I visited a hire firm that rents lifting gear to sheet-metal workshops. It wants an air-powered, hand-guided lifting manipulator: a rigid arm on a floor column, with a vacuum gripper for flat sheet. Units change hirers every few months, get knocked about, and are used by people with an hour's training.

What they need:
- Sheets up to 250 kg, mostly 2 × 1 m; 150 a day, 250 days a year, for ten years.
- 2.7 m from the column's axis to the middle of the sheet, at every height. Stack tops go down to 400 mm above the floor, machine tables up to 1,600 mm.
- Full turns round the column, with nothing winding up. The sheet itself must turn by at least half a turn.
- Nothing higher than 3.7 m, and a clear circle of 1 m on the floor. The floor is concrete, may be drilled, and can fall 10 mm in a metre.
- Under 700 kg complete, for the yard's stacker.
- Less than 100 N of hand force to start a lift. People walk the load at 0.8 m/s and turn it at 60°/s, sometimes into the end of its travel. It must stay where they leave it.
- Shop air at 0.6 to 0.8 MPa through the firm's own G1/2 shut-off valve. No mains.
- If the air fails, the sheet stays up and can still be set down. The grip holds twice the load, one leak doesn't drop the sheet, and nobody can let go of it in mid-air. EN 13155 applies to the gripper.
- Wearing parts are changed at the hirer's, with hand tools.

We would build 120 a year. They will pay about €28,000, so it has to cost us under €14,000. We are a welding and machining shop: there is no money for patterns or moulds, and we have no electrician.

---

**Reach, height and the moment they make**

1. *Arm lengths.* The arm shortens in plan as it swings up or down, so 2.7 m has to hold there. I take 1,650 mm for the upper arm, 210 mm to the elbow's axis and 1,140 mm for the forearm: 3,000 mm when level. At ±27° it reaches 1,650 × cos 27° + 1,350 = 2,820 mm. The lift is 2 × 1,650 × sin 27° = 1,498 mm, which takes the cups from about 350 to 1,850 mm above the floor. With the shoulder at 2,517 mm, the top of the elbow rises to 3,323 mm.

2. *Load case.* The sheet weighs 2.45 kN and gives 7.4 kN·m at 3 m. With the arm and gripper, which I estimate, the column sees about 12 kN·m, and its direction reverses as the arm slews half a turn.

**A base that hirers can plumb**

3. *Anchored, not ballasted.* A free-standing base on a 1 m circle needs 12 kN·m / 0.5 m = 24 kN of weight, or 2.4 t. The limit is 700 kg, so the base is bolted down: an 830 × 15 mm plate with eight M16 anchors on a radius of 365 mm. The worst anchor carries about 2 × 12 / (8 × 0.365) = 8.2 kN. Eight jack screws take out the floor's fall; left alone, 10 mm in a metre would push the arm round with 120 N·m. The gussets' feet reach a radius of 360 mm, midway between the anchors, so the plate spans only about 280 mm from one gusset to the next.

4. *Two walls in one column.* The lower tube, 200 × 12.5 mm, carries 37 MPa, which reverses: a range of 74 MPa, or 100 MPa with the factor of 1.35 that is usual where people stand below. The ground tips of the gussets (detail category 80) then last 2 million × (80/100)³ = 1.0 million half turns. The tips of the flange ribs, 90 mm long and without the gussets' radius, are only category 63 and last 0.5 million; the brief asks for 375,000. An 8 mm wall would save about 21 kg, but gives 0.33 and 0.16 million and fails. Above the swivel the tube turns with the load, so the sheet only adds and removes 50 MPa. At 5 mm the cylinder lugs' welds (category 56) then last 1.1 million lifts, with the same 1.35; both tubes' welds to their flanges have yet to be worked out.

**Air through an endless joint**

5. The column turns on two opposed tapered roller bearings. Air rises in a pipe through the spindle's 46 mm bore to a rotary union in the head. A hose loop would be cheaper but winds up. The elbow (276°) and wrist (294°) have end stops, so there hose loops do the job.

**Lifting with one cylinder**

6. *Parallelogram.* Two links, 185 mm apart at their pins, keep the elbow's axis upright at every height, so the load doesn't run downhill. The price is axial force: with the arm level, the sheet alone puts 2.45 kN × 1.35 m / 0.185 m = 18 kN into each link.

7. *Cylinder behind the column.* It pulls down on a 330 mm tail. In front, at the same lever, it would reach out to 440 mm from the axis, into the room that the folded arm needs for the sheet. The foot pin stands at 305 mm. That gives a lever of 292 to 330 mm, which falls off almost exactly as the load's does, and one pressure balances the whole lift.

8. *Bore 250.* Lifting takes about 7.1 kN·m with the arm level, or 22 kN at the rod. The rod side gives π/4 × (250² − 50²) × 0.6 MPa = 28 kN. Bore 200 with a 40 mm rod gives 18 kN and can't lift.

9. *Rolling pivots.* Plain bushes would cost four pins × 18 kN × 0.1 × 17.5 mm = 126 N·m, or 76 N at the arm's end, out of the 100 N allowed. Each eye has two sealed, full-complement roller bearings.

10. *Tubes.* The upper arm is 80 × 80 × 6 mm in S355. Where the tail plates end, bending is 5.5 kN·m / 38.9 cm³ = 141 MPa, and the link force adds under 20. The forearm, 70 × 70 × 5 mm, has about 160 MPa at the elbow before its rib is counted.

**When the air or the grip fails**

11. A spring-applied rod lock for 35 kN holds the 22 kN both ways when its air is gone, and a lock valve shuts the cylinder's port. A 10 l reserve behind its own check valve keeps vacuum, logic and brakes alive while the sheet is set down.

12. Eight 160 mm cups, taken as 145 mm effective, hold 1 kN each at 60 kPa: 8 kN, 3.2 times the load. Two ejectors feed them in a balanced pattern, two cups on either side each, so if one circuit leaks, the other four cups still hold 1.6 times the load, and level. Gauges and a whistle give warning.

13. A plunger that drops by its own weight feels the sheet. A hanging sheet lifts it 8 mm, 2 mm short of its valve; only a sheet with something under it pushes the cup stems in and trips it. Letting go needs that signal as well as two buttons.

**Stopping a moving sheet**

14. *Brakes for parking.* Three identical floating calipers press each lining with π/4 × 63² × 0.6 = 1.87 kN. At the column, with a friction of 0.27, that is about 217 N·m. The linings are screwed on; to change them, the caliper's frame and pad are unscrewed and slid off outward.

15. *Wrist.* Sheet and gripper have about 116 kg·m²; at 60°/s that is 64 J. A stop acting on the brake disc would send the blow through the disc and the caliper. Instead, a dog on the gripper post's flange meets one of two 82 J dampers, on a hook welded to the wrist housing.

16. *Elbow.* At 0.8 m/s the load, gripper and forearm bring about 145 J to a 200 J rubber buffer.

**Making 120 a year without patterns**

- Plates: laser-cut and welded. Cast housings would need patterns that 120 a year can't repay.
- Arms and columns: sawn tube, S355 in the arms, S235 in the columns.
- Swivel housings: turned, welded to the plates that join them, and their bearing seats ground afterwards.
- Pivot holes of head and elbow: bored in line after welding. Flanges: faced after welding, centred by spigots.
- Brake discs: 430 stainless, ground both sides.
- Handlebar and button boxes: 304, because hands wear paint off.
- Gripper frame: sawn 50 mm aluminium profile, clamped without drilling.
- Bought: cylinder with rod lock, bearings, valves, ejectors, cups, dampers, tanks.

**Assembly and service**

1. Anchor and plumb the base; fit the inlet elbow through the column's open top.
2. Build the column swivel on the bench, bolt it on, screw in the riser pipe and add the upper column. The union comes off later from the front of the head.
3. Pin in the links, cylinder and stop rod; fit the hood.
4. Pin on the elbow, then hang the forearm and wrist.
5. Mount the tanks and hang the valve cabinet.
6. Bolt on post, handlebar and vacuum frame.
7. Clip the main conduit along the lower link and forearm, with slack loops at elbow and wrist. Set both balance pressures and check every stop and air-loss case.

**Check against the brief**

- 250 kg: the sums above hold; proof load to be tested.
- 375,000 lifts: 0.5 million at the tips of the flange ribs and 1.0 million at the gussets', both with the 1.35 on stress. The column tubes' welds to their flanges have yet to be worked out; those of the flange ribs, of the inlet boss and of the arms are still to be tested. Missed at the stop cheeks on top of the upper arm: 96 mm long, also category 63, they see 87 MPa from each sheet, 117 with the factor, and last 0.31 million. The arm needs an 8 mm wall, which gives 0.6 million.
- Reach: met, 2,820 mm at the worst height.
- Heights: met, about 350 to 1,850 mm. A pallet on the bare floor is out of reach; stacks need a stand.
- Turning: met, endless at the column, 294° at the wrist.
- Headroom and floor circle: met, 3,323 and 830 mm.
- Floor fall: met, 8 mm across the plate; the jack screws have 35 mm.
- Mass: the pieces add up to about 620 kg; under 700, to be weighed.
- Hand force: missed when weights are mixed. There is one load pressure; a sheet 10 kg off it takes 98 N, and a much lighter one rises by itself. The circuit must set the pressure to each sheet. For the set weight, to be tested; cylinder seal friction is unknown.
- End stops: missed. They can take the blow of a 2 × 1 m sheet, with about 145 of 200 J at the elbow and 64 of 82 J at the wrist, but the elbow's let the sheet's end reach the column's parts first, as the trade-offs say. A 250 kg sheet of 3 × 1.5 m, also a stock size, brings about 177 J to the elbow, which still holds, but 135 J to the wrist at 60°/s. It must be turned more slowly until the wrist has dampers rated above that; the hook has to be checked for their force, and for their room beside the post's flange and the handlebar's arms.
- Staying put: missed once the reserve has leaked away. The brakes close by air, so then only the lift stays locked; with the base plumb and air in the reserve, a load of the set weight stays where it is left. They need cylinders that close by spring and open by air, with a screw that holds the spring back while linings are changed, and the brake valve reversed; the spring force has to be worked out.
- Air supply: met, G1/2, at 0.6 MPa and no mains.
- Air loss and mid-air release: provided for, to be tested.
- Grip: met, 3.2 times, and 1.6 times after a leak. EN 13155: to be tested.
- Site repair: met for linings, cups and union. Not shown for the lift cylinder's seals: with its rod lock it weighs about 59 kg, and a way to prop the arm and lift it out has to be found.
- Knocks and an hour's training: not shown; both need a trial with new users.
- Cost: not costed; the parts list must be priced against the €14,000 before release. Welded plate and tube, one caliper used three times and catalogue air parts serve it.
- Trade-offs: each new site needs eight new anchors. With the arm fully folded, the end of a 2 m sheet can reach the front tank, the cabinet, the column's brake or the base's gussets, so it must be turned crosswise there. The elbow's stops must come in until the largest sheet clears them all; the angle has to be worked out, and costs room near the column.

The model below still has the 82 J dampers, the air-closed brakes, the full elbow swing, the 6 mm upper arm and the single load pressure. I won't release it for building until all five are put right.

design.py (build123d, millimetres) builds the pieces and their assembly, and ends with product, the parts list, where each made piece names the folder of its shop programs. Its other words: bodies: what moves as one, the first standing still; joins: how the copies of a body hold; joints: a tree, each at 0 in the pose drawn; stops: copies that meet at the end of a range; loops: pins that close a linkage; followers: pushed along until they touch; springs: their two ends; cables: drawn only; order: each copy with the way it comes from, and how far; show: about six seconds of the product at work; stands: false if it is held, hung or bolted down; mounted: what a wall, door or bench holds; carries: the load of its use; yearly: how many are made in a year; spec: the ratings, loads, sizes and flows of such a product; drives: what moves each axis; tools: tool points with their payload. Part 1 of 6:

FILE: design.py
"""Pneumatic rigid-arm lifting manipulator, 250 kg, on a floor column, with an eight-cup vacuum frame."""

from math import atan2, cos, degrees, radians, sin, sqrt, tan

from build123d import *


# ---- Axes and pose
MAIN_ARM, ELBOW_OFFSET, FOREARM = 1650, 210, 1140
SHOULDER_Z, PIN_SPACING, FOOT_PIN_X = 2517, 185, 305
TAIL = 330  # it reaches past the foot pin, which keeps the balance even over the lift
LIFT_SWING, ELBOW_SWING, WRIST_SWING = 27, 138, 147  # travel to each side
LIFT_POSE, FOREARM_POSE, GRIPPER_POSE = -3.5, -53, -20.5

# ---- Base and lower column
BASE_D, BASE_T, ANCHOR_R, ANCHOR_H, ANCHORS, ANCHOR_START, JACK_START = 830, 15, 365, 60, 8, 10, 17
GUSSETS, GUSSET_T, GUSSET_START, GUSSET_H = 8, 5, 32.5, 580
GUSSET_FOOT, GUSSET_TOE_H, GUSSET_KNEE_R = 260, 12, 100  # the foot reaches out to the anchors
GUSSET_OUTLINE = [(0, 0), (GUSSET_FOOT, 0), (GUSSET_FOOT, GUSSET_TOE_H), (95, 110, GUSSET_KNEE_R), (35, GUSSET_H), (0, GUSSET_H)]
GUSSET_RUN_OUT, GUSSET_BLEND = 160, 35  # the radius of its tip, and the length of weld that carries that curve on into the tube
COLUMN_D, JOINT_Z = 200, 1084
LOWER_WALL, UPPER_WALL = 12.5, 5  # the bending of the lower column reverses as the head slews; the upper one turns with the load
FLANGE_D, FLANGE_T, HOUSING_FLANGE_T, FLANGE_BOLT_R, FLANGE_BOLTS = 290, 19, 14, 125, 16
PILOT_D, PILOT_DEPTH, PILOT_PLAY, WELD_SEAT_D = 180, 4, 0.1, 190  # every swivel's flange is faced after welding, and centred by a spigot
JACK_GAP = 1  # the flanges are bolted face to face; their jack screws only push a joint apart for service, and are locked this far back
RIBS, RIB_START, RIB_W, RIB_H, RIB_T = 8, 22.5, 36, 90, 6
INLET_Z, INLET_BOSS_H, INLET_HOLE = 975, 14, 30
INLET_BOSS_IN = 18  # the boss reaches into the column, and takes the nipple in its inner end
G18_D, G18_PITCH, G14_D, G14_PITCH, G12_D, G12_PITCH, G1_D, G1_PITCH = 9.728, 0.907, 13.157, 1.337, 20.955, 1.814, 33.249, 2.309  # ISO 228 G1/8, G1/4, G1/2, G1
SUPPLY_D, SUPPLY_BORE = 16, 12  # the tube that feeds the lift
PIPE_D, PIPE_BORE, PIPE_THREAD, PIPE_BEND, RISER_L = 21.3, 16, 13, 28, 1200  # EN 10241 pipe and fittings, 1/2 inch, up the middle of the column
UNION_D, UNION_H, UNION_ARM, UNION_OUTLET_Z, UNION_PIN_D, UNION_PLAY = 44, 74, 38, (30, 62), 8, 1.5  # the rotary union, under the hood
HEAD_HOLE_D, STRAP_X, STRAP_W, STRAP_T, STRAP_SCREWS = 110, (28, 76), 54, 3, [(65, y) for y in (-18, 18)]

# ---- Swivels. Heights count from the top of each brake disc; a step is (diameter, height at its top)
DISC_T, COLUMN_DISC_Z = 5.5, 1362
COLUMN_DISC_R, ELBOW_DISC_R, WRIST_DISC_R = 240, 180, 155
TAPERED = {"32022": (110, 170, 38), "32020": (100, 150, 32), "32914": (70, 100, 20), "32010": (50, 80, 20), "32008": (40, 68, 19)}  # ISO 355
LOCKNUTS = {"10": (50, 1.5, 70, 11, 1.25, 6), "8": (40, 1.5, 58, 9, 1.25, 6)}  # DIN 981 KM thread, pitch, outside, height; DIN 5406 MB thickness, tab
SEALS = {"column": (130, 170, 12), "lower column": (120, 150, 12), "elbow": (80, 100, 10), "wrist": (50, 68, 8)}  # DIN 3760
BORE_FIT, SHAFT_FIT, SLIP_FIT = 0.04, 0.03, 0.02  # interference of the pressed bearing rings, and play of one that is set
RELIEF_R, RELIEF_DEPTH = 1.5, 0.5  # at the shoulders of the spindles
TAB_SLOT_DEPTH, TAB_SLOT_RUN = 3, 6
COLUMN_SEATS, ELBOW_SEATS, WRIST_SEATS = (-182, -58), (55, 150), (34, 108)  # the shoulders behind the bearing cups
COLUMN_BORE, COLUMN_CAGE_D, ELBOW_BORE, WRIST_BORE = 142, 160, 72, 60
COLUMN_RELIEF_D, ABUTMENT_T, COLUMN_MOUTH = 184, 10, (170, -230)  # the column housing is hollowed between and below its bearings
ELBOW_HOLLOW = (30, 125)  # of the elbow's spindle
ELBOW_CAGE_ROOM = (93, 118)  # the abutment of the 32914, which its cage clears
NIPPLE_Z = (-80, 80)  # grease goes in between the bearings of column and wrist
COLUMN_HOUSING_FOOT = JOINT_Z - PILOT_DEPTH - COLUMN_DISC_Z
SPINDLE_FOOT, SPINDLE_FLANGE_Z, SPINDLE_BORE = -209, 40, 46  # the riser pipe stands free in the bore
SPINDLE_TOP = SPINDLE_FLANGE_Z + FLANGE_T + PILOT_DEPTH
SPINDLE_HUB_D, SPINDLE_FLARE, SPINDLE_DISH_D = 200, (4, 24), 140  # the hub carries the tilting moment out to the flange
END_PLATE_T, END_PLATE_PILOT, END_PLATE_BORE, END_SHIM_T, END_SCREW_R = 14, 4, 46, 1, 33  # the shims set the column's bearings
KEY_HOLE_D = 28  # the turret screws and a socket pass through the disc
COLUMN_DISC_SCREW_R = 92.5
HUB_T = 16
ELBOW_PILOT_D, POST_PILOT_D, NECK_PILOT_D, NECK_SPIGOT, NECK_RECESS = 50, 40, 80, 3, 4
ELBOW_HOUSING_FOOT, ELBOW_HOUSING_TOP, ELBOW_SPINDLE_TOP, ELBOW_HUB_D = 20, 174, 186, 170
ELBOW_BOLT_R, ELBOW_BOLT_ANGLES = 68, (45, 90, 135, 225, 270, 315)
ELBOW_JACK_R, ELBOW_JACK_ANGLE = 74, 60
ELBOW_DISC_SCREW_R, CAP_SCREW_R = 50, 50
ELBOW_CAP_D, ELBOW_CAP_H, ELBOW_CAP_RIM = 84, 29, 5
WRIST_HOUSING_D, WRIST_HOUSING_FOOT, WRIST_HOUSING_TOP, WRIST_SPINDLE_TOP = 90, 5, 127, 141
NECK_FLANGE_D, NECK_FLANGE_T, NECK_SCREW_R = 144, 12, 60
NECK_HOLE_D = LOCKNUTS["8"][2] + 6  # for the wrist's locknut, which stands clear of the housing
WRIST_HUB_D, WRIST_BOLT_R, POST_FLANGE_D, POST_FLANGE_T = 160, 65, 170, 12
BUFFER_D, BUFFER_H, BUFFER_CORE = 36, 18, 18
WRIST_BUFFER_R, WRIST_BUFFER_ANGLES = (135, 90), (192, 347)  # the inner buffer is parked, 4 clear of the brake pad; the outer one meets the pad only if the wrist's stop has failed

# ---- Wrist stop: a dog on the post's flange meets two dampers, on a hook that reaches from the housing round the disc. x counts from the axis, z from the disc's top
DAMPER_D, DAMPER_L, DAMPER_BASE_D, DAMPER_NOSE_D, DAMPER_BORE, DAMPER_FLOOR, DAMPER_SHOULDER, DAMPER_STUD = 40, 35, 30, 34, 22, 6, 12, 10
DAMPER_R, DAMPER_Z, DAMPER_LEAN = 108, -45, 4  # each leans so far, and stands square to the dog at half its stroke
DOG_ANGLE, DOG_T, DOG_X, DOG_HEEL = 135, 20, (52, 128), 12  # between two post screws; it passes under the caliper's jaw
HOOK_W, HOOK_H, HOOK_WALL, HOOK_X, HOOK_Z = 50, 30, 4, (38, WRIST_DISC_R + 5), 38  # the hook's arm, under which the buffers pass
HOOK_LEG_T, HOOK_FOOT_W, HOOK_FOOT_T, HOOK_SCREW_PITCH, HOOK_LAND = 15, 44, 30, 22, 6  # the land is the room for a weld

# ---- Brake caliper: x counts outward from the disc's rim, z from its top
PAD_X, PAD_L, PAD_W, LINING_T, PAD_BLOCK_T, PAD_GAP = -25, 36, 60, 9, 15, 1.5
PRESSER_X, PRESSER_W, PRESSER_T = (-72, 6), 70, 10
BRACKET_Z, CALIPER_T, CALIPER_W, CALIPER_SPACER = 43, 12, 104, 15
BRACKET_T, BRACKET_SEAT_X = 15, -73  # the caliper's seat is milled into the bracket after welding, square to the swivel
CALIPER_SHIM_T, CALIPER_FLOAT, WASHER_T = 2, 7, 1.6  # shims, 0 to 4 mm, set the lower lining's gap; the float covers that gap and the lining's wear
SLEEVE_D, SLEEVE_HOLE, SPACER_D, PAD_SLEEVE_L = 9.8, 10, 14, 26  # the frame and the pad slide on these sleeves
SLEEVE_L = CALIPER_SHIM_T + CALIPER_SPACER + CALIPER_T + CALIPER_FLOAT
LINING_WEB = 3  # under the heads of its screws
TOP_PLATE_X, BACK_X, JAW_X, JAW_T = (-75, 30), 10, -45, 10
RAM_X, RAM_SIZE, RAM_H, RAM_PITCH, RAM_ROD, RAM_STROKE = PAD_X, 75, 62, 60, 20, 15
CALIPER_SCREWS = [(x, y) for x in (-62, -5) for y in (-44, 44)]
PAD_GUIDES = [(-58, y) for y in (-22, 22)]
PAD_SCREWS, LINING_SCREWS = [(PAD_X, y) for y in (-21, 21)], [(PAD_X, y) for y in (-10, 10)]
RAM_SCREWS = [(RAM_X + x * RAM_PITCH / 2, y * RAM_PITCH / 2) for x in (-1, 1) for y in (-1, 1)]
PRESSER_Z = PAD_GAP + LINING_T + PAD_BLOCK_T
SEAT_Z = BRACKET_Z + CALIPER_T
TOP_PLATE_Z = SEAT_Z + CALIPER_SHIM_T + CALIPER_SPACER
JAW_Z = -DISC_T - PAD_GAP - LINING_T

# ---- Upper column and head
TURRET_Z = COLUMN_DISC_Z + SPINDLE_FLANGE_Z + 2 * FLANGE_T
HEAD_Z, HEAD_PLATE_T, HEAD_FRONT, HEAD_W = 2162, 15, -102, 280
HEAD_FLOOR = HEAD_Z + HEAD_PLATE_T
HEAD_PLATE_REAR, UPRIGHT_REAR, UPRIGHT_TOP = 108, 100, 2735
HEAD_NOTCH_X, HEAD_NOTCH_DEPTH = (-70, 96), 34  # in each side of the head plate, between the corners that carry the hood
HOOD_T, HOOD_TOP, HOOD_CORNER, HOOD_REAR, HOOD_SHOULDER = 1.2, 2780, 405, 510, 2606
HOOD_SCREW_Z = (2205, 2690)
FORK_GAP, FORK_T = 116, 12
FORK_PLAY, LUG_PLAY = 1, 0.2  # for the pull of the welds: at each side of an eye, and in holes that are bored before welding
CLAMP_HOLE_D, UPRIGHT_CLAMP_HOLES = 9, [(78, 125), (78, 320)]  # a weldment is screwed to its boring fixture by these
EARTH_SCREW = (-85, 105)
TIE_X, TIE_Z, TIE_T = (-75, 25), 2722, 8
TIE_WINDOW = (64, 88)
FOOT_PIN_Z, LUG_REAR, LUG_TOP, LUG_SHELF, LUG_FLOOR_T, LUG_FLOOR_X = 1523, 352, 1650, 1562, 8, (150, 372)
COLLAR_T, COLLAR_Z, COLLAR_X, COLLAR_Y = 5, (1662, 2024), (-106, 110), (-140, 124)
RAIL_T, RAIL_H, RAIL_X, CABINET_SCREW_X = 6, 40, (-100, 360), (-60, 320)
FEED_HOLE_D, FEED_HOLE_Z, FEED_HOLE_ANGLE = 24, 2062, 225
TANK_D, TANK_FOOT_T, TANK_FOOT_H = 180, 6, 50
TANK_Y, TANK_Z, TANK_FOOT_Z, TANK_FOOT_L, TANK_BOLT = 135, (1595, 2140), (1697, 1995), 300, 130
RESERVE_X, RESERVE_Z, RESERVE_FOOT_Z, RESERVE_FOOT_L, RESERVE_BOLT = 28, (1690, 2135), (1800, 1995), 224, 101
TANK_WINDOW, RESERVE_WINDOW, TANK_WINDOW_H = (-40, 112), (-83, 83), 320  # in the plates behind the tanks

# ---- Lift cylinder, bore 250, stroke 320, with the rod and tie rods of ISO 15552
CYLINDER_BORE, CYLINDER_CAP, CYLINDER_CAP_H, CYLINDER_FOOT, CYLINDER_ROD = 250, 270, 60, 55, 50
CYLINDER_STROKE, PISTON_H, CYLINDER_PIN_D, ROD_EYE_W, TIE_ROD_PITCH = 320, 80, 40, 22, 220
NEEDLE_OD, NEEDLE_RACE, NEEDLE_W = 62, 48, 23  # NA4908-2RS in the rod eye
CYLINDER_TOP = CYLINDER_FOOT + 2 * CYLINDER_CAP_H + CYLINDER_STROKE + PISTON_H
CYLINDER_PORT, VENT_PORT = (-45, -102), (-CYLINDER_CAP / 2, -95, CYLINDER_FOOT + 30)
ROD_LOCK_L, ROD_LOCK_W, ROD_LOCK_H, RELEASE_D, RELEASE_REACH, ROD_LOCK_PORT = 150, 130, 160, 120, 165, (-154, -80, 39)  # on the top cap, under the hood
ROD_LOCK_SCREWS, ROD_LOCK_FOOT, ROD_LOCK_TAP = [(x, y) for x in (-55, 55) for y in (-45, 45)], 22, 22

# ---- Parallelogram
ARM_BOX, LINK_BOX, BOX_CORNER = 80, 60, 8
ARM_WALL, LINK_WALL = 6, 4
EYE_R, EYE_BACK, EYE_W, PIN_D, PIN_PLAY = 48, 52, 100, 35, 0.05
EYE_CLAMP_HOLES = [(-41, y) for y in (-37, 37)]
PIVOT_BORE, PIVOT_RACE, PIVOT_OD, PIVOT_W, PIVOT_PROUD, SNAP_D, SNAP_T = 45, 54, 75, 40, 3.5, 82, 1.5  # SL04 5009 PP; its snap ring stops on the eye
THRUST_D, PIVOT_SHIM_T, END_PLAY = 58, 1, 0.2  # the shims, 0 to 2 mm a side, are chosen to suit the fork as welded
PIN_CAP_D, FOOT_CAP_D, PIN_CAP_T = 42, 52, 6
TAIL_T, TAIL_NOSE, TAIL_DEPTH, TAIL_END_R, PLUG_WELDS = 10, -375, 140, 45, (-332, -125)
TAIL_HOLE_D, TAIL_HOLES = 46, (130, 215)
ROD_PIVOT, ROD_PIN_D, ROD_HEAD_X, ROD_HEAD_H, ROD_THREAD = (5, 2660), 25, (-62, 22), 40, 30
STOP_ROD_L, STOP_ROD_START, INNER_NUTS = 800, 36, 304  # rod of class 8.8; the inner nuts are backed off, so the cylinder's cushion ends the lift
STOP_X, STOP_Z, STOP_CHEEK_L, STOP_CHEEK_H, STOP_CHEEK_T, STOP_LID_T, STOP_LID_SCREW = -485, 110, 96, 100, 12, 6, 28
BLOCK_L, BLOCK_W, BLOCK_H, TRUNNION_D, TRUNNION_SEAT = 50, 55, 45, 24, 22
CHEEK_R, CHEEK_FRONT, CHEEK_SLOPE, CHEEK_BLEND = 57, -272, 55, 130
CHEEK_TIES, CHEEK_TIE_D, CHEEK_TIE_END = [(-68, -32), (38, -98)], 20, 9
CHEEK_CLAMP_HOLES = [(-42, -225), (22, -272)]
DISC_DROP = 256  # from the upper elbow pin down to the elbow's disc
DIAPHRAGM_T, DIAPHRAGM_X, DIAPHRAGM_INSET = 6, (25, 146), 8  # they box the housing to the cheeks; x counts from its axis
BUMPER_D, BUMPER_H, BUMPER_PLATE_T, BUMPER_STUD, BUMPER_R = 63, 50, 3, 25, 228  # the elbow's stops meet the forearm this far along it
BUMPER_BLOCK_T, BUMPER_BLOCK_X, BUMPER_BLOCK_WAIST = 50, (200, 266), 20
CONDUIT_D, BRANCH_D, CLIP_T, CLIP_TAB = 32, 20, 1.5, 25
LINK_CLIPS, LINK_CLIP_Z = (-236, -819, -1407), -8

# ---- Forearm: z counts from the middle of its level tube
FORE_BOX, FORE_REAR, MITRE, MITRE_ANGLE, NECK_DROP, ELBOW_FLANGE_T = 70, -80, 135, 22.5, 290, 10
FORE_WALL = 5
FORE_RIB_H, FORE_RIB_T, FORE_RIB_START, FORE_CAP_T = 45, 12, -70, 4
DOUBLER_T, DOUBLER_REACH, DOUBLER_DROP = 5, 208, 220
FORE_GUSSET_X, FORE_GUSSET_T, FORE_GUSSET_W, FORE_GUSSET_H = 22, 6, 44, 62
FORE_CLIPS, FORE_CLIP_Z, NECK_CLIP, NECK_CLIP_TURN = (480, 820), -5, (20, -145), 32

# ---- Cabinet: x and z from the middle of its back, y toward its door
CABINET_W, CABINET_H, CABINET_D, DOOR_D, DOOR_GAP, SHEET_T, SEAM = 490, 590, 199, 20, 1, 1.2, 0.3
CABINET_X, CABINET_Z = HEAD_FRONT + CABINET_W / 2, COLLAR_Z[0] + CABINET_H / 2
LATCH_AT, LATCH_W, LATCH_H, LATCH_T, LATCH_DEPTH, LATCH_SCREWS = (-171, -48), 34, 100, 6, 34, (30, 62)
HINGE_Y, HINGE_T, HINGE_L, HINGE_PIN_L, CATCH_T = 200, 6, 50, 25.3, 2  # a screw in each pin keeps the door on
PANEL_W, PANEL_H, PANEL_T, STANDOFF_D, STANDOFF_H = 440, 566, 5, 8.7, 10
PANEL_SCREWS = [(x, y) for x in (-205, 205) for y in (-240, 240)]
KEYHOLE_D, KEYHOLE_DROP = 17, 16  # the cabinet hangs on its two upper bolts
HOLDER_AT, HOLDER_SCREWS, HOLDER_LIFT = (53, 137), 22, 15
FITTED = {"filter": (-130, 60), "check": (15, 10), "reserve": (30, -85), "brake": (30, -140), "load": (-165, -190), "no load": (-58, -190), "load guard": (-100, 240), "delay": (10, 240),
          "lowering": (140, 115), "pilot guard": (140, 65), "cylinder guard": (140, 15), "shuttle": (140, -35), "lock guard": (140, -85), "selector": (140, -185), "sensing": (140, -235)}  # on the panel
UNIT_LUG, LUG_T, PORT_H = 45, 4, 12
CONDUIT_AT, FEED_AT, DRAIN_AT = (72, 150), (192, 102), [(-110, 56), (-20, 56), (25, 56)]
BACK_HOLES, BACK_HOLE_D, TUBE_HOLE_D = [(x, 180) for x in (12, 82, 179)], 60, 10  # the back holes are wide, as the cylinder's tubes swing 24 with it
RESERVE_PORT, RESERVE_REACH, RESERVE_HOLE_D = (107, RESERVE_Z[1] - 85), 26, 16  # the reserve's hose runs straight from its elbow into the cabinet's back
RESERVE_HOLE = (RESERVE_X + RESERVE_PORT[0] - CABINET_X, RESERVE_PORT[1] - CABINET_Z)
RESERVOIR_D, RESERVOIR_L, RESERVOIR_AT, RESERVOIR_FOOT, RESERVOIR_LIFT, RESERVOIR_PORT = 100, 300, (-3, 60), 70, 12, 185

# ---- Gripper: z counts from the top of the cross profiles
PROFILE, SLOT_W, SLOT_LIP, SLOT_ROOM, SLOT_DEPTH, PROFILE_CORE, PROFILE_EDGE, END_CAP_T = 50, 8.2, 4, 20, 17, 6.8, 3, 4
CROSS_L, CROSS_Y, LONG_L, LONG_X = 1000, (-495, -112, 112, 495), 1484, 168
CROSSING, CROSSING_T, CROSSING_SCREW = 84, 5, 31  # the clamp screws of the frame are drawn up to 4 N m, 2.4 kN each
POST_BOX, POST_WALL, POST_L = 70, 6, 468
FOOT_W, FOOT_L, FOOT_T, UNDER_T, FOOT_BOLT_X, FOOT_BOLT_Y = 192, 328, 10, 8, (-81, -27, 27, 81), 147
BOX_PLATE_T, BOX_PLATE_H, STAY_Z = 5, 368, (260, 340)
BOX_WINDOWS = [(64, 70, 140), (124, 160, 246)]  # width, foot and top, behind the junction box
JUNCTION_W, JUNCTION_H, JUNCTION_D, JUNCTION_LID, JUNCTION_WALL, JUNCTION_Z, LID_SCREW = 225, 338, 80, 20, 3, 186, (99, 155)
JUNCTION_FIX, EJECTOR_X, EJECTOR_Y, EJECTOR_PORTS, GRIP_VALVE_Y, SIGNAL_Y = (35, 130), 74, 66, (-36, -12, 12, 36), -105, (-105, -85)
LOGIC_Y, EJECTOR_TAPS, VENTS = -40, 38, (-40, 0, 40)
JUNCTION_GLANDS, GLAND_DEPTH = 64, 32
CUP_X, CUP_OFFSET, CUP_D, CUP_H, CUP_BODY_D, CUP_DISC_D = 335, 55, 160, 28, 128, 92
CUP_LIP = 9  # the vacuum draws the sheet up this far, onto the cup's pad
CLAMP_W, CLAMP_T, CLAMP_REACH, CLAMP_SCREW, CUP_PLATE_T, CUP_PLATE_NOSE = 60, 4, 43, 31, 5, 78
BUSH_D, BUSH_HEAD, BUSH_HEAD_H, BUSH_ABOVE, BUSH_BELOW = 20, 28, 6, 19, 12
CUP_PLUG_R, CUP_PLUG_ANGLES = 26, (150, 25)
STEM_D, STEM_HEX, STEM_COLLAR_H, STEM_BORE, STEM_TRAVEL, STEM_THREAD, STEM_FOOT = 12, 19, 22, 6, 10, 16, 12
SPRING_L, SPRING_FREE, SPRING_D, SPRING_WIRE, SPRING_COILS = 28, 36, 17, 1.6, 6
LEVER_ANGLES = (175, 68, 100, 20, 100, -55, 40, 10)
FILTER_ANGLES = (-95, -90, -55, -100, 30, 120, 20, 160)
BAR_D, BAR_WALL, BAR_R, BAR_X, BAR_Y, BOW_Y, BAR_Z, BOW_FOOT, COPE_TRIM = 28, 1.5, 45, 600, 245, 305, 426, -12, 5
COPE_D = BAR_D + 0.1
BAR_ARM_T, BAR_ARM_H, BAR_ARM_SCREWS = 6, 58, [(y, z) for y in (-17, 17) for z in (-16, 16)]
BAR_ARM_END, BAR_TAB_START, BAR_TAB_SCREWS = 198, 102, (115, 185)  # the tabs pass the post's flange, so the handlebar is finished apart and comes off
BAR_ARM_RELIEF, BAR_ARM_SHOULDER = 14, (30, 60)  # the upper edge steps down beside the post, to pass under the wrist's dampers
BAR_CLIPS = (255, 490)
STATION_X, STATION_Y, STATION_Z, STATION_W, STATION_D, STATION_H, STATION_END_T, STATION_LIP = 607, 166, 38, 108, 108, 300, 4, 24
STATION_TAB_T, STATION_SCREWS, STATION_LID_SCREW, STATION_GLAND = 4, [(20, y) for y in (-28, 28)], (42, 17), 78
BUTTON_Y, GAUGE_Y = (90, 30, -30), -95
PLUNGER_X, PLUNGER_D, PLUNGER_TRAVEL, GUIDE_D, GUIDE_L, PLUNGER_PLATE_W = 80, 12, 28, 24, 108, 72
PLUNGER_TAPS, PLUNGER_NECK_D, GUIDE_STEP, GUIDE_SLOT_W = (16, 14), 10, 62, 5.5  # the rod's shoulder stops on the step in its guide
GUIDE_BUSH_WALL, GUIDE_BUSH_L, GUIDE_RELIEF = 1, 10, 0.5  # the rod touches only its two polymer bushes
PLUNGER_FOOT_D, PLUNGER_FOOT_H, PLUNGER_FOOT_Z, KEEPER_Z, PLUNGER_SCREW, KEEPER_L = 56, 36, -150, -28, 22, 60
CAM_T, CAM_W, CAM_X, CAM_KNEE, CAM_FOOT, CAM_SLOPE = 2, 18, 22, 11, -37, 48
CAM_CLEAR = 2  # under a hanging sheet the cam stops this far short of the roller, so only a sheet that presses the cups' stems in trips the valve
ROLLER_PIVOT = (-15, -42)  # of the valve's lever, from the roller
ROLLER_D, VALVE_TRAVEL, VALVE_X, VALVE_W, VALVE_H, VALVE_D, VALVE_Z = 16, 3, -45, 52, 56, 40, 4
VALVE_PLATE_W, VALVE_PLATE_H, VALVE_PLATE_T, VALVE_SCREWS, VALVE_PLATE_SCREW = 72, 92, 5, [(x, 8) for x in (-12, 12)], 20

LEAD_IN, WELD_GAP = 0.8, 0.2
PITCH = {4: 0.7, 5: 0.8, 6: 1, 8: 1.25, 10: 1.5, 12: 1.75, 16: 2, 20: 2.5}  # ISO 261 coarse
X, Y, Z = Vector(1, 0, 0), Vector(0, 1, 0), Vector(0, 0, 1)


# ---- Sketching aids
def polar(r, angle):
    return r * cos(radians(angle)), r * sin(radians(angle))


def circle_of(count, r, start=0):
    return [polar(r, start + 360 * k / count) for k in range(count)]


def corners(x, y):
    return [(i * x, j * y) for i in (-1, 1) for j in (-1, 1)]


def outline(points, plane=Plane.XY):
    """A closed outline; a third number rounds that corner."""
    with BuildSketch() as flat:
        with BuildLine():
            Polyline(*[p[:2] for p in points], close=True)
        make_face()
        for x, y, r in (p for p in points if len(p) == 3):
            fillet(flat.vertices().sort_by_distance((x, y, 0))[0], r)
    return plane * flat.sketch


def half_section(foot, outside, bore=(), edge=0.5):
    """Half the section of a turned piece, from steps of (diameter, top); a pair of diameters is a cone. Its outer corners are chamfered."""
    def stairs(steps):
        line = [(d / 2, z) for (size, top), low in zip(steps, [foot] + [s[1] for s in steps]) for d, z in zip(size if isinstance(size, tuple) else (size, size), (low, top))]
        return [b for a, b in zip([None] + line, line) if b != a]

    ring = stairs(outside) + stairs(bore or [(0, outside[-1][1])])[::-1]
    points = []
    for a, b, c in zip(ring[-1:] + ring, ring, ring[1:] + ring[:1]):
        p, u, v = Vector(b), Vector(b) - Vector(a), Vector(c) - Vector(b)
        if b[0] and u.cross(v).Z > 0 and abs(u.dot(v)) < 1e-6 and min(u.length, v.length) > 2 * edge > 0:
            points += [tuple(p - u.normalized() * edge)[:2], tuple(p + v.normalized() * edge)[:2]]
        else:
            points.append(b)
    return outline(points, Plane.XZ)


def bent_strip(path, t, r, plane):
    """The section of bent sheet: path is one face, the metal lies to its left, and r is the inside radius."""
    path = [Vector(p) for p in path]
    ways = [(b - a).normalized() for a, b in zip(path, path[1:])]
    near, far = [], []
    for p, u, v in zip(path, ways[:1] + ways, ways + ways[-1:]):
        q, turn = p + Z.cross(u + v) * (t / (1 + u.dot(v))), u.cross(v).Z
        radii = ((), ()) if abs(turn) < 1e-6 else ((r + t,), (r,)) if turn > 0 else ((r,), (r + t,))
        near.append((p.X, p.Y, *radii[0]))
        far.append((q.X, q.Y, *radii[1]))
    return outline(near + far[::-1], plane)


def box_section(size, wall, plane=Plane.XY):
    with BuildSketch() as section:
        RectangleRounded(size, size, BOX_CORNER)
        RectangleRounded(size - 2 * wall, size - 2 * wall, BOX_CORNER - wall, mode=Mode.SUBTRACT)
    return plane * section.sketch


def holes(d, points):
    """Round holes in the sketch that is being drawn."""
    with Locations(*points):
        Circle(d / 2, mode=Mode.SUBTRACT)


def peg(at, way, d, length, mode=Mode.ADD):
    """A round boss, or a plain hole, on the part that is being built."""
    add(Solid.make_cylinder(d / 2, length, Plane(at, z_dir=way)), mode=mode)


def drill(at, way, d, depth):
    peg(at, way, d, depth, Mode.SUBTRACT)


def tap(at, way, d, depth, pitch=None):
    """A blind tapped hole: the thread, three pitches of tap drill beyond it, and the drill's point."""
    pitch = pitch or PITCH[d]
    core, deep = round(d - pitch + 0.01, 1), depth + 3 * pitch
    drill(at, way, d, depth)
    drill(at, way, core, deep)
    add(Solid.make_cone(core / 2, 0, core / 2 / tan(radians(59)), Plane(Vector(at) + way * deep, z_dir=way)), mode=Mode.SUBTRACT)


def pin_holes(d, points, t, faces=(1,)):
    """Bored holes through a plate, with a lead-in on its upper face (1) and its lower face (0)."""
    for x, y in points:
        drill((x, y, 0), Z, d, t)
        for face in faces:
            add(Solid.make_cone(d / 2 + LEAD_IN, d / 2, LEAD_IN, Plane((x, y, face * t), z_dir=-Z if face else Z)), mode=Mode.SUBTRACT)


def relief(d, z, way):
    """The round relief where a bearing's seat, which runs that way, meets its shoulder."""
    r = d / 2 + RELIEF_R - RELIEF_DEPTH
    revolve(outline([(x, z + way.Z * h) for x, h in ((d / 2 - 1, 0), (r, 0), (r, RELIEF_R), (d / 2 - 1, RELIEF_R))], Plane.XZ), Axis.Z)
    with Locations(Z * z + way * RELIEF_R):
        Torus(r, RELIEF_R, mode=Mode.SUBTRACT)


def block(xs, ys, zs, mode=Mode.ADD):
    add(Solid.make_box(xs[1] - xs[0], ys[1] - ys[0], zs[1] - zs[0], Plane((xs[0], ys[0], zs[0]))), mode=mode)


def span(size, middle=0):
    return middle - size / 2, middle + size / 2


def hexagon(across, plane=Plane.XY):
    return outline(circle_of(6, across / sqrt(3)), plane)


# ---- Sizes that follow from the others
CUP_SEAT = {size: outside - BORE_FIT for size, (_, outside, _) in TAPERED.items()}
CONE_SEAT = {size: bore + SHAFT_FIT for size, (bore, _, _) in TAPERED.items()}
PIVOT_SEAT, SET_SEAT = PIVOT_OD - BORE_FIT, TAPERED["32020"][0] - SLIP_FIT
CYLINDER_PIN_HOLE, SPIGOT_D = CYLINDER_PIN_D + LUG_PLAY, PILOT_D - PILOT_PLAY
FLANGE_BOLTS_AT = circle_of(FLANGE_BOLTS, FLANGE_BOLT_R, 180 / FLANGE_BOLTS)
FLANGE_JACKS_AT = circle_of(4, FLANGE_BOLT_R, RIB_START)
COLUMN_DISC_SCREWS, END_SCREWS = circle_of(8, COLUMN_DISC_SCREW_R), circle_of(6, END_SCREW_R)
ELBOW_BOLTS, ELBOW_JACKS = [polar(ELBOW_BOLT_R, a) for a in ELBOW_BOLT_ANGLES], corners(*polar(ELBOW_JACK_R, ELBOW_JACK_ANGLE))
ELBOW_DISC_SCREWS, CAP_SCREWS = circle_of(4, ELBOW_DISC_SCREW_R, 22.5), circle_of(3, CAP_SCREW_R)
NECK_SCREWS, WRIST_BOLTS, WRIST_DISC_SCREWS = circle_of(8, NECK_SCREW_R, 22.5), circle_of(8, WRIST_BOLT_R, 22.5), circle_of(4, WRIST_BOLT_R)
FOOT_BOLTS = [(x, y) for y in (-FOOT_BOLT_Y, FOOT_BOLT_Y) for x in FOOT_BOLT_X]
RAIL_Z = (COLLAR_Z[0] + RAIL_H / 2, COLLAR_Z[1] + COLLAR_T - RAIL_H / 2)
CABINET_SCREWS = [(x - CABINET_X, z - CABINET_Z) for z in RAIL_Z for x in CABINET_SCREW_X]
WRIST_BUFFERS = [polar(r, a) for r, a in zip(WRIST_BUFFER_R, WRIST_BUFFER_ANGLES)]
HOOK_ANGLE = DOG_ANGLE - WRIST_BUFFER_ANGLES[0]  # from the caliper, so the outer buffer stops equally short of the pad at both ends
DAMPER_BACK = DAMPER_L + DOG_T / 2 / cos(radians(DAMPER_LEAN)) - (DAMPER_R - DAMPER_NOSE_D / 2) * tan(radians(DAMPER_LEAN))
DAMPER_SEATS = [Rot(0, 0, s * (180 - WRIST_SWING - DAMPER_LEAN)) * Location(Plane((DAMPER_R, -s * DAMPER_BACK, 0), x_dir=X, z_dir=Y * s)) for s in (1, -1)]
FORE_Z = -DISC_T - HUB_T - ELBOW_FLANGE_T - FORE_BOX / 2
BUMPER_SEATS = [Rot(0, 0, s * (180 - ELBOW_SWING)) * Location(Plane((BUMPER_R, -s * (FORE_BOX / 2 + BUMPER_H), 0), x_dir=X, z_dir=Y * s)) for s in (1, -1)]
BUSH_FOOT = -PROFILE - CUP_PLATE_T - BUSH_HEAD_H - BUSH_BELOW
BUSH_TOP = -PROFILE - CUP_PLATE_T + BUSH_ABOVE
CUP_TOP = BUSH_FOOT - SPRING_L - STEM_COLLAR_H
GUIDE_TOP = -PROFILE + GUIDE_L
HANGING_LIFT = CUP_TOP - CUP_H + CUP_LIP - PLUNGER_FOOT_Z  # of the plunger; a sheet that has landed lifts it by the stems' travel more
ROLLER_X = CAM_X - ROLLER_D / 2 + VALVE_TRAVEL
KNEE_Z = CAM_KNEE - 2 * CAM_T * tan(radians(45 - CAM_SLOPE / 2))
ROLLER_Z = KNEE_Z + HANGING_LIFT + CAM_CLEAR + sqrt((ROLLER_D / 2 + 2 * CAM_T) ** 2 - (CAM_X + 2 * CAM_T - ROLLER_X) ** 2)
NIPPLE_L, RISER_Z = COLUMN_D / 2 - INLET_BOSS_IN - PIPE_BEND + 2 * PIPE_THREAD, INLET_Z + PIPE_BEND - PIPE_THREAD


def tail_at(lift):
    """The rod eye, seen from the cylinder's foot pin."""
    x, z = polar(TAIL, -lift)
    return Vector(x - FOOT_PIN_X, 0, z + SHOULDER_Z - FOOT_PIN_Z)


def block_at(lift):
    """The swivel block, seen from the stop rod's pivot."""
    return Vector(STOP_X, 0, STOP_Z).rotate(Axis.Y, lift) + Vector(-ROD_PIVOT[0], 0, SHOULDER_Z - ROD_PIVOT[1])


ROD_L = tail_at(LIFT_SWING).length - CYLINDER_FOOT - CYLINDER_CAP_H
OUTER_NUTS = block_at(-LIFT_SWING).length + BLOCK_L / 2


# ---- Base and lower column
def make_base_plate():
    with BuildPart() as plate:
        with BuildSketch():
            Circle(BASE_D / 2)
            holes(18, circle_of(ANCHORS, ANCHOR_R, ANCHOR_START))
            holes(16, circle_of(ANCHORS, ANCHOR_R, JACK_START))
            holes(COLUMN_D - 2 * LOWER_WALL, [(0, 0)])  # opens the column
        extrude(amount=BASE_T)
    return plate.part


def make_base_gusset():
    with BuildPart() as gusset:
        with BuildSketch():
            add(outline(GUSSET_OUTLINE))
            holes(2 * GUSSET_RUN_OUT, [(GUSSET_RUN_OUT, GUSSET_H + GUSSET_BLEND)])
        extrude(amount=GUSSET_T)
    return gusset.part


def make_lower_column():
    with BuildPart() as column:
        with BuildSketch():
            Circle(COLUMN_D / 2)
            Circle(COLUMN_D / 2 - LOWER_WALL, mode=Mode.SUBTRACT)
        extrude(amount=JOINT_Z - FLANGE_T - BASE_T)
        drill((-COLUMN_D / 2, 0, INLET_Z - BASE_T), X, INLET_HOLE, 2 * LOWER_WALL)
    return column.part


def make_inlet_boss():
    with BuildPart() as boss:
        revolve(half_section(-INLET_BOSS_IN, [(INLET_HOLE - 0.2, 0), (36, INLET_BOSS_H)]), Axis.Z)
        drill((0, 0, -INLET_BOSS_IN), Z, G12_D, INLET_BOSS_IN + INLET_BOSS_H)
    return boss.part


def make_column_flange():
    with BuildPart() as flange:
        with BuildSketch():
            Circle(FLANGE_D / 2)
            holes(12, FLANGE_BOLTS_AT)
        extrude(amount=FLANGE_T)
        pin_holes(PILOT_D, [(0, 0)], FLANGE_T)
    return flange.part


def make_flange_rib():
    with BuildPart() as rib:
        extrude(outline([(0, 0), (0, -RIB_H), (8, -RIB_H), (RIB_W, -10), (RIB_W, 0)]), RIB_T, dir=Z)
    return rib.part


# ---- Column swivel
def make_housing_flange():
    with BuildPart() as flange:
        with BuildSketch():
            Circle(FLANGE_D / 2)
            holes(WELD_SEAT_D + 0.5, [(0, 0)])
            holes(13.5, FLANGE_BOLTS_AT)
            holes(10, FLANGE_JACKS_AT)
        extrude(amount=HOUSING_FLANGE_T)
    return flange.part


def make_column_housing():
    low, high = COLUMN_SEATS
    face = COLUMN_HOUSING_FOOT + PILOT_DEPTH
    outside = [(SPIGOT_D, face), (WELD_SEAT_D, face + HOUSING_FLANGE_T), (COLUMN_D, -DISC_T)]
    bore = [COLUMN_MOUTH, (CUP_SEAT["32020"], low), (COLUMN_BORE, high - 2 * ABUTMENT_T), (COLUMN_CAGE_D, high), (CUP_SEAT["32022"], -DISC_T)]
    with BuildPart() as housing:
        revolve(half_section(COLUMN_HOUSING_FOOT, outside, bore, 1), Axis.Z)
        drill((0, 0, low + ABUTMENT_T), Z, COLUMN_RELIEF_D, high - low - 2 * ABUTMENT_T)
        for x, y in COLUMN_DISC_SCREWS:
            tap((x, y, -DISC_T), -Z, 6, 13)
        drill((0, COLUMN_D / 2, NIPPLE_Z[0]), -Y, 6, (COLUMN_D - COLUMN_BORE) / 2)
    return housing.part


def tab_slot(nut, end):
    """The slot for a tab washer, which runs in from the threaded end of a spindle."""
    d, _, _, height, _, width = LOCKNUTS[nut]
    with BuildSketch(Plane.YZ.offset(d / 2 - TAB_SLOT_DEPTH)) as slot:
        with Locations((0, end)):
            SlotCenterToCenter(2 * (height + TAB_SLOT_RUN), width + 0.5, rotation=90)
    return slot.sketch


def make_column_spindle():
    (low, high), neck = COLUMN_SEATS, SEALS["column"][0]
    shoulder = high + TAPERED["32022"][2]
    outside = [(SET_SEAT, low + 2), ((SET_SEAT, CONE_SEAT["32022"]), high - 4), (CONE_SEAT["32022"], shoulder), (neck, SPINDLE_FLARE[0]), ((neck, SPINDLE_HUB_D), SPINDLE_FLARE[1]),
               (SPINDLE_HUB_D, SPINDLE_FLANGE_Z), (WELD_SEAT_D, SPINDLE_TOP - PILOT_DEPTH), (SPIGOT_D, SPINDLE_TOP)]
    bore = [(SPINDLE_BORE, 0), ((SPINDLE_BORE, SPINDLE_DISH_D), SPINDLE_FLANGE_Z), (SPINDLE_DISH_D, SPINDLE_TOP)]
    with BuildPart() as spindle:
        revolve(half_section(SPINDLE_FOOT, outside, bore, 1), Axis.Z)
        relief(CONE_SEAT["32022"], shoulder, -Z)
        for x, y in END_SCREWS:
            tap((x, y, SPINDLE_FOOT), Z, 10, 24)
    return spindle.part


def make_end_plate():
    """It draws the lower cone up against the shims, and the lower seal runs on its rim."""
    with BuildPart() as plate:
        revolve(half_section(-END_PLATE_PILOT, [(SET_SEAT - 0.08, 0), (SEALS["lower column"][0], END_PLATE_T)], [(END_PLATE_BORE, END_PLATE_T)], 1), Axis.Z)
        for x, y in END_SCREWS:
            drill((x, y, -END_PLATE_PILOT), Z, 11, END_PLATE_PILOT + END_PLATE_T)
    return plate.part


def make_spindle_flange():
    with BuildPart() as flange:
        with BuildSketch():
            Circle(FLANGE_D / 2)
            holes(WELD_SEAT_D + 0.5, [(0, 0)])
            holes(13.5, FLANGE_BOLTS_AT)
        extrude(amount=FLANGE_T)
    return flange.part


def brake_disc(radius, bore, *patterns):
    with BuildPart() as disc:
        with BuildSketch():
            Circle(radius)
            holes(bore, [(0, 0)])
            for d, points in patterns:
                holes(d, points)
        extrude(amount=DISC_T)
    return disc.part


def make_column_disc():
    return brake_disc(COLUMN_DISC_R, 160, (6.6, COLUMN_DISC_SCREWS), (KEY_HOLE_D, FLANGE_BOLTS_AT))


def make_union_strap():
    """A loose fork: it takes the union's stator round with the head, and puts no other load on it."""
    with BuildPart() as strap:
        with BuildSketch():
            with Locations((sum(STRAP_X) / 2, 0)):
                RectangleRounded(STRAP_X[1] - STRAP_X[0], STRAP_W, 4)
            with Locations((STRAP_X[0], 0)):
                SlotCenterToCenter(2 * (UNION_ARM + UNION_PLAY - STRAP_X[0]), UNION_PIN_D + 2 * UNION_PLAY, mode=Mode.SUBTRACT)
            holes(6.6, STRAP_SCREWS)
        extrude(amount=STRAP_T)
    return strap.part


# ---- Upper column and head
def make_upper_column():
    with BuildPart() as column:
        with BuildSketch():
            Circle(COLUMN_D / 2)
            Circle(COLUMN_D / 2 - UPPER_WALL, mode=Mode.SUBTRACT)
        extrude(amount=HEAD_Z - TURRET_Z)
        drill((*polar(COLUMN_D / 2, FEED_HOLE_ANGLE), FEED_HOLE_Z - TURRET_Z), Vector(*polar(-1, FEED_HOLE_ANGLE)), FEED_HOLE_D, 2 * UPPER_WALL)
    return column.part


def make_head_plate():
    with BuildPart() as plate:
        with BuildSketch():
            with Locations(((HEAD_FRONT + HEAD_PLATE_REAR) / 2, 0)):
                RectangleRounded(HEAD_PLATE_REAR - HEAD_FRONT, HEAD_W, 6)
            with Locations(*[(sum(HEAD_NOTCH_X) / 2, y) for y in span(HEAD_W)]):
                RectangleRounded(HEAD_NOTCH_X[1] - HEAD_NOTCH_X[0], 2 * HEAD_NOTCH_DEPTH, 8, mode=Mode.SUBTRACT)
            holes(HEAD_HOLE_D, [(0, 0)])
            holes(6, STRAP_SCREWS)
            holes(12, [EARTH_SCREW])
        extrude(amount=HEAD_PLATE_T)
    return plate.part

def make_upright():
    front, top = HEAD_FRONT + HOOD_T, UPRIGHT_TOP - HEAD_FLOOR
    with BuildPart() as upright:
        with BuildSketch():
            add(outline([(front, 0), (UPRIGHT_REAR, 0), (UPRIGHT_REAR, top - 230), (TIE_X[1] + 10, top, 10), (front, top)]))
            holes(80, [(25, SHOULDER_Z - HEAD_FLOOR - PIN_SPACING / 2), (25, 70)])  # hand holes
            holes(64, [(-15, (SHOULDER_Z + ROD_PIVOT[1]) / 2 - HEAD_FLOOR)])
            holes(CLAMP_HOLE_D, UPRIGHT_CLAMP_HOLES)
        extrude(amount=FORK_T)
        pin_holes(PIN_D, [(0, SHOULDER_Z - HEAD_FLOOR - k * PIN_SPACING) for k in (0, 1)], FORK_T)
        pin_holes(ROD_PIN_D, [(ROD_PIVOT[0], ROD_PIVOT[1] - HEAD_FLOOR)], FORK_T)
        for z in HOOD_SCREW_Z:
            tap((front, z - HEAD_FLOOR, FORK_T / 2), X, 6, 12)
    return upright.part


def make_head_tie():
    with BuildPart() as tie:
        with BuildSketch():
            Rectangle(TIE_X[1] - TIE_X[0], FORK_GAP)
            RectangleRounded(*TIE_WINDOW, 12, mode=Mode.SUBTRACT)
        extrude(amount=TIE_T)
    return tie.part


def make_cylinder_lug():
    front = sqrt((COLUMN_D / 2) ** 2 - (FORK_GAP / 2) ** 2)
    top, shelf, floor = LUG_TOP - TURRET_Z, LUG_SHELF - TURRET_Z, LUG_FLOOR_T
    with BuildPart() as lug:
        with BuildSketch():
            add(outline([(front, floor), (LUG_REAR, floor), (LUG_REAR, shelf, 12), (LUG_FLOOR_X[0] + 5, shelf, 25), (front + 30, top), (front, top)]))
        extrude(amount=FORK_T)
        pin_holes(CYLINDER_PIN_HOLE, [(FOOT_PIN_X, FOOT_PIN_Z - TURRET_Z)], FORK_T)
    return lug.part


def make_lug_floor():
    with BuildPart() as floor:
        with BuildSketch():
            RectangleRounded(LUG_FLOOR_X[1] - LUG_FLOOR_X[0], FORK_GAP + 2 * FORK_T + 24, 5)
            RectangleRounded(150, FORK_GAP - 36, 20, mode=Mode.SUBTRACT)  # window
        extrude(amount=LUG_FLOOR_T)
    return floor.part


def make_collar():
    (x0, x1), (y0, y1) = COLLAR_X, COLLAR_Y
    with BuildPart() as collar:
        with BuildSketch():
            add(outline([(x0, y1), (x0, -45), (-40, y0), (x1, y0), (x1, y1)]))
            holes(COLUMN_D + 0.4, [(0, 0)])
        extrude(amount=COLLAR_T)
    return collar.part


def make_cabinet_rail():
    with BuildPart() as rail:
        with BuildSketch():
            with Locations((sum(RAIL_X) / 2, 0)):
                RectangleRounded(RAIL_X[1] - RAIL_X[0], RAIL_H, 3)
            holes(8, [(x, 0) for x in CABINET_SCREW_X])
        extrude(amount=RAIL_T)
    return rail.part


def tank_plate(width, bolt, feet, window):
    low, high = COLLAR_Z[0], COLLAR_Z[1] + COLLAR_T
    with BuildPart() as plate:
        with BuildSketch():
            with Locations((0, (high - low) / 2)):
                RectangleRounded(width, high - low, 3)
            holes(6, [(x, z - low) for x in (-bolt, bolt) for z in feet])
            with Locations((sum(window) / 2, (high - low) / 2)):
                RectangleRounded(window[1] - window[0], TANK_WINDOW_H, 20, mode=Mode.SUBTRACT)
        extrude(amount=COLLAR_T)
    return plate.part


def make_tank_plate():
    return tank_plate(TANK_FOOT_L + 6, TANK_BOLT, TANK_FOOT_Z, TANK_WINDOW)


def make_reserve_plate():
    return tank_plate(RESERVE_FOOT_L + 6, RESERVE_BOLT, RESERVE_FOOT_Z, RESERVE_WINDOW)


def hood_side(hand):
    """A side of the hood, with its front flange folded inward."""
    start, height, flange = HEAD_FRONT + 2 * HOOD_T, HOOD_TOP - HEAD_FLOOR, (HEAD_W - FORK_GAP) / 2
    shape = [(start, 0), (HOOD_REAR, 0), (HOOD_REAR, HOOD_SHOULDER - HEAD_FLOOR, 2 * HOOD_T), (HOOD_CORNER, height, 2 * HOOD_T), (start, height)]
    with BuildPart() as side:
        extrude(outline(shape), HOOD_T, dir=Z)
        extrude(bent_strip([(HEAD_FRONT, flange), (HEAD_FRONT, 0), (start + 5, 0)], HOOD_T, HOOD_T, Plane.XZ), height, dir=Y)
        for z in HOOD_SCREW_Z:
            drill((HEAD_FRONT, z - HEAD_FLOOR, flange - FORK_T / 2), X, 6.6, HOOD_T)
        if hand < 0:
            mirror(about=Plane.XZ, mode=Mode.REPLACE)
    return side.part


def make_far_hood_side():
    return hood_side(1)


def make_near_hood_side():
    return hood_side(-1)


def make_hood_roof():
    path = [(HEAD_FRONT + 2 * HOOD_T, 0), (HOOD_CORNER, 0), (HOOD_REAR, HOOD_TOP - HOOD_SHOULDER), (HOOD_REAR, HOOD_TOP - HEAD_FLOOR)]
    with BuildPart() as roof:
        extrude(bent_strip(path, HOOD_T, HOOD_T, Plane.XZ), HEAD_W / 2 - HOOD_T, both=True)
    return roof.part


# ---- Parallelogram
def make_arm_tube():
    with BuildPart() as tube:
        extrude(box_section(ARM_BOX, ARM_WALL, Plane.YZ.offset(-EYE_BACK)), MAIN_ARM - 2 * EYE_BACK, dir=-X)
        drill((-MAIN_ARM + 3 * EYE_BACK, 0, -ARM_BOX / 2), Z, 6, ARM_WALL)  # vent
    return tube.part


def make_link_tube():
    with BuildPart() as tube:
        extrude(box_section(LINK_BOX, LINK_WALL, Plane.YZ.offset(-EYE_BACK)), MAIN_ARM - 2 * EYE_BACK, dir=-X)
        for x in LINK_CLIPS:
            drill((x, -LINK_BOX / 2, LINK_CLIP_Z + CLIP_TAB), Y, 4, LINK_WALL)
    return tube.part


def eye_outline(play=0):
    with BuildSketch() as shape:
        Circle(EYE_R + play)
        Rectangle(EYE_BACK + play, 2 * (EYE_R + play), align=(Align.MAX, Align.CENTER))
    return shape.sketch


def make_link_eye():
    with BuildPart() as eye:
        extrude(eye_outline(), EYE_W)
        pin_holes(PIVOT_SEAT, [(0, 0)], EYE_W, (0, 1))
        for x, y in EYE_CLAMP_HOLES:
            drill((x, y, 0), Z, CLAMP_HOLE_D, EYE_W)
    return eye.part


def make_tail_plate():
    nose, half = ARM_BOX / 2 - 4, TAIL_DEPTH / 2
    upper = [(TAIL_NOSE + nose, nose), (TAIL_NOSE + 110, nose), (-150, half), (60, half), (TAIL, TAIL_END_R)]
    with BuildPart() as plate:
        with BuildSketch():
            add(outline([(x, -y) for x, y in upper] + upper[::-1]))
            with Locations((TAIL_NOSE + nose, 0)):
                Circle(nose)
            with Locations((TAIL, 0)):
                Circle(TAIL_END_R)
            add(eye_outline(WELD_GAP), mode=Mode.SUBTRACT)  # the flame-cut eye is dressed by hand to go in
            holes(12, [(x, 0) for x in PLUG_WELDS])
            holes(TAIL_HOLE_D, [(x, 0) for x in TAIL_HOLES])
        extrude(amount=TAIL_T)
        pin_holes(CYLINDER_PIN_HOLE, [(TAIL, 0)], TAIL_T)
    return plate.part


def pivot_pin(d, length, screw):
    """A ground pin, tapped at both ends for its caps; it is faced a little short at fitting, so that the caps grip the fork."""
    with BuildPart() as pin:
        revolve(half_section(-length / 2, [(d - PIN_PLAY, length / 2)], edge=1), Axis.Z)
        for end in (-1, 1):
            tap((0, 0, end * length / 2), Z * -end, screw, 2 * screw + 3)
    return pin.part


def make_pivot_pin():
    return pivot_pin(PIN_D, FORK_GAP + 2 * FORK_T, 10)


def make_foot_pin():
    return pivot_pin(CYLINDER_PIN_D, FORK_GAP + 2 * FORK_T, 10)


def make_tail_pin():
    return pivot_pin(CYLINDER_PIN_D, ARM_BOX + 2 * TAIL_T, 10)


def make_rod_pin():
    return pivot_pin(ROD_PIN_D, FORK_GAP + 2 * FORK_T, 10)


def sleeve(outside, bore, length, edge=0.5):
    with BuildPart() as ring:
        revolve(half_section(0, [(outside, length)], [(bore, length)], edge), Axis.Z)
    return ring.part


def make_pin_cap():
    return sleeve(PIN_CAP_D, 11, PIN_CAP_T, 1)


def make_foot_cap():
    return sleeve(FOOT_CAP_D, 11, PIN_CAP_T, 1)


def make_thrust_collar():
    """Its shank is pressed into the bearing and keeps the shims captive, so the eye goes into its fork as one unit."""
    flange = (FORK_GAP - EYE_W) / 2 - PIVOT_PROUD - PIVOT_SHIM_T - END_PLAY
    with BuildPart() as collar:
        revolve(half_section(-PIVOT_W, [(PIVOT_BORE + SHAFT_FIT, 0), (THRUST_D, flange)], [(PIN_D, flange)], 1), Axis.Z)
    return collar.part


def make_eye_spacer():
    return sleeve(NEEDLE_RACE - 1, CYLINDER_PIN_HOLE, (ARM_BOX - NEEDLE_W - FORK_PLAY) / 2)


def make_rod_head():
    """It fills the fork, so that its pin takes the 50 kN of the loaded arm on the lower stop in shear."""
    width = FORK_GAP - 2 * FORK_PLAY
    with BuildPart() as head:
        block(ROD_HEAD_X, span(width), span(ROD_HEAD_H))
        drill((0, -width / 2, 0), Y, ROD_PIN_D, width)
        tap((ROD_HEAD_X[0], 0, 0), X, 20, ROD_THREAD)
    return head.part


def make_stop_cheek():
    half = STOP_CHEEK_L / 2
    with BuildPart() as cheek:
        with BuildSketch():
            add(outline([(-half, 0), (half, 0), (half, STOP_CHEEK_H - 12), (half - 8, STOP_CHEEK_H), (8 - half, STOP_CHEEK_H), (-half, STOP_CHEEK_H - 12)]))
            holes(TRUNNION_D, [(0, STOP_Z - ARM_BOX / 2)])
        extrude(amount=STOP_CHEEK_T)
        for x in span(2 * STOP_LID_SCREW):
            tap((x, STOP_CHEEK_H, STOP_CHEEK_T / 2), -Y, 5, 12)
    return cheek.part


def make_stop_lid():
    with BuildPart() as lid:
        with BuildSketch():
            RectangleRounded(STOP_CHEEK_L - 16, ARM_BOX + 4, 3)
            holes(5.5, corners(STOP_LID_SCREW, (ARM_BOX - STOP_CHEEK_T) / 2))
        extrude(amount=STOP_LID_T)
    return lid.part


def make_stop_block():
    with BuildPart() as swivel:
        Box(BLOCK_L, BLOCK_W, BLOCK_H)
        drill((-BLOCK_L / 2, 0, 0), X, 21, BLOCK_L)
        drill((0, -BLOCK_W / 2, 0), Y, TRUNNION_SEAT, BLOCK_W)
    return swivel.part


def make_trunnion():
    with BuildPart() as trunnion:
        revolve(half_section(-15, [(TRUNNION_SEAT + BORE_FIT, 0), (TRUNNION_D - 0.1, (ARM_BOX - BLOCK_W) / 2)], edge=1), Axis.Z)
    return trunnion.part


# ---- Elbow
def make_elbow_cheek():
    top, foot = ELBOW_HOUSING_TOP - DISC_DROP, ELBOW_HOUSING_FOOT - DISC_DROP
    tx, tz = polar(CHEEK_R, 90 + CHEEK_SLOPE)
    knee = tx - (tz - top) / tan(radians(CHEEK_SLOPE))
    toe, tip = BUMPER_BLOCK_X[0] - ELBOW_OFFSET, FORE_Z + BUMPER_BLOCK_T / 2 - DISC_DROP
    horn = [(toe - 18, foot, 10), (toe + 2, tip), (CHEEK_R - 3, tip)]  # it carries the bumper block
    with BuildPart() as cheek:
        with BuildSketch():
            add(outline([(CHEEK_FRONT, foot), *horn, (CHEEK_R, foot), (CHEEK_R, 0), (tx, tz), (knee, top, CHEEK_BLEND), (CHEEK_FRONT, top)]))
            Circle(CHEEK_R)
            holes(CHEEK_TIE_END, CHEEK_TIES)
            holes(CLAMP_HOLE_D, CHEEK_CLAMP_HOLES)
        extrude(amount=FORK_T)
        pin_holes(PIN_D, [(0, 0), (0, -PIN_SPACING)], FORK_T)
    return cheek.part


DIAPHRAGM_Z = (ELBOW_HOUSING_FOOT + DIAPHRAGM_INSET, ELBOW_HOUSING_TOP - DIAPHRAGM_INSET - DIAPHRAGM_T)


def make_elbow_diaphragm():
    with BuildPart() as diaphragm:
        with BuildSketch():
            with Locations((sum(DIAPHRAGM_X) / 2, 0)):
                Rectangle(DIAPHRAGM_X[1] - DIAPHRAGM_X[0], FORK_GAP)
            holes(FORK_GAP, [(0, 0)])
        extrude(amount=DIAPHRAGM_T)
    return diaphragm.part


def make_elbow_web():
    with BuildPart() as web:
        with BuildSketch():
            Rectangle(FORK_GAP, DIAPHRAGM_Z[1] - DIAPHRAGM_Z[0] - DIAPHRAGM_T, align=(Align.CENTER, Align.MIN))
        extrude(amount=DIAPHRAGM_T)
    return web.part


def make_bumper_block():
    """It ties the horns of the cheeks; each slanted end is parallel to the forearm at one end of its swing."""
    (front, back), inner = BUMPER_BLOCK_X, FORK_GAP / 2 - 7
    heel, tip = [tuple((BUMPER_SEATS[0] * Pos(x, 0, 0)).position)[:2] for x in span(BUMPER_D)]
    half = [(front, heel[1] - (heel[0] - front) * tan(radians(180 - ELBOW_SWING))), tip, (back, inner + 26), (back, inner), (front + BUMPER_BLOCK_WAIST, inner - 14, 12)]
    with BuildPart() as bridge:
        extrude(outline(half + [(x, -y, *r) for x, y, *r in half[::-1]]), BUMPER_BLOCK_T, dir=Z)
        for seat in map(Plane, BUMPER_SEATS):
            tap(seat.origin + Z * BUMPER_BLOCK_T / 2, -seat.z_dir, 10, BUMPER_STUD + 3)
    return bridge.part


def make_cheek_tie():
    half, end = FORK_GAP / 2, FORK_T - 4
    with BuildPart() as tie:
        revolve(half_section(-half - end, [(CHEEK_TIE_END - 0.2, -half), (CHEEK_TIE_D, half), (CHEEK_TIE_END - 0.2, half + end)]), Axis.Z)
    return tie.part


def make_elbow_housing():
    low, high = ELBOW_SEATS
    bore = [(CUP_SEAT["32914"], low), ELBOW_CAGE_ROOM, (ELBOW_BORE, high), (CUP_SEAT["32010"], ELBOW_HOUSING_TOP)]
    with BuildPart() as housing:
        revolve(half_section(ELBOW_HOUSING_FOOT, [(FORK_GAP, ELBOW_HOUSING_TOP)], bore, 1), Axis.Z)
        for x, y in CAP_SCREWS:
            tap((x, y, ELBOW_HOUSING_TOP), -Z, 5, 10)
    return housing.part
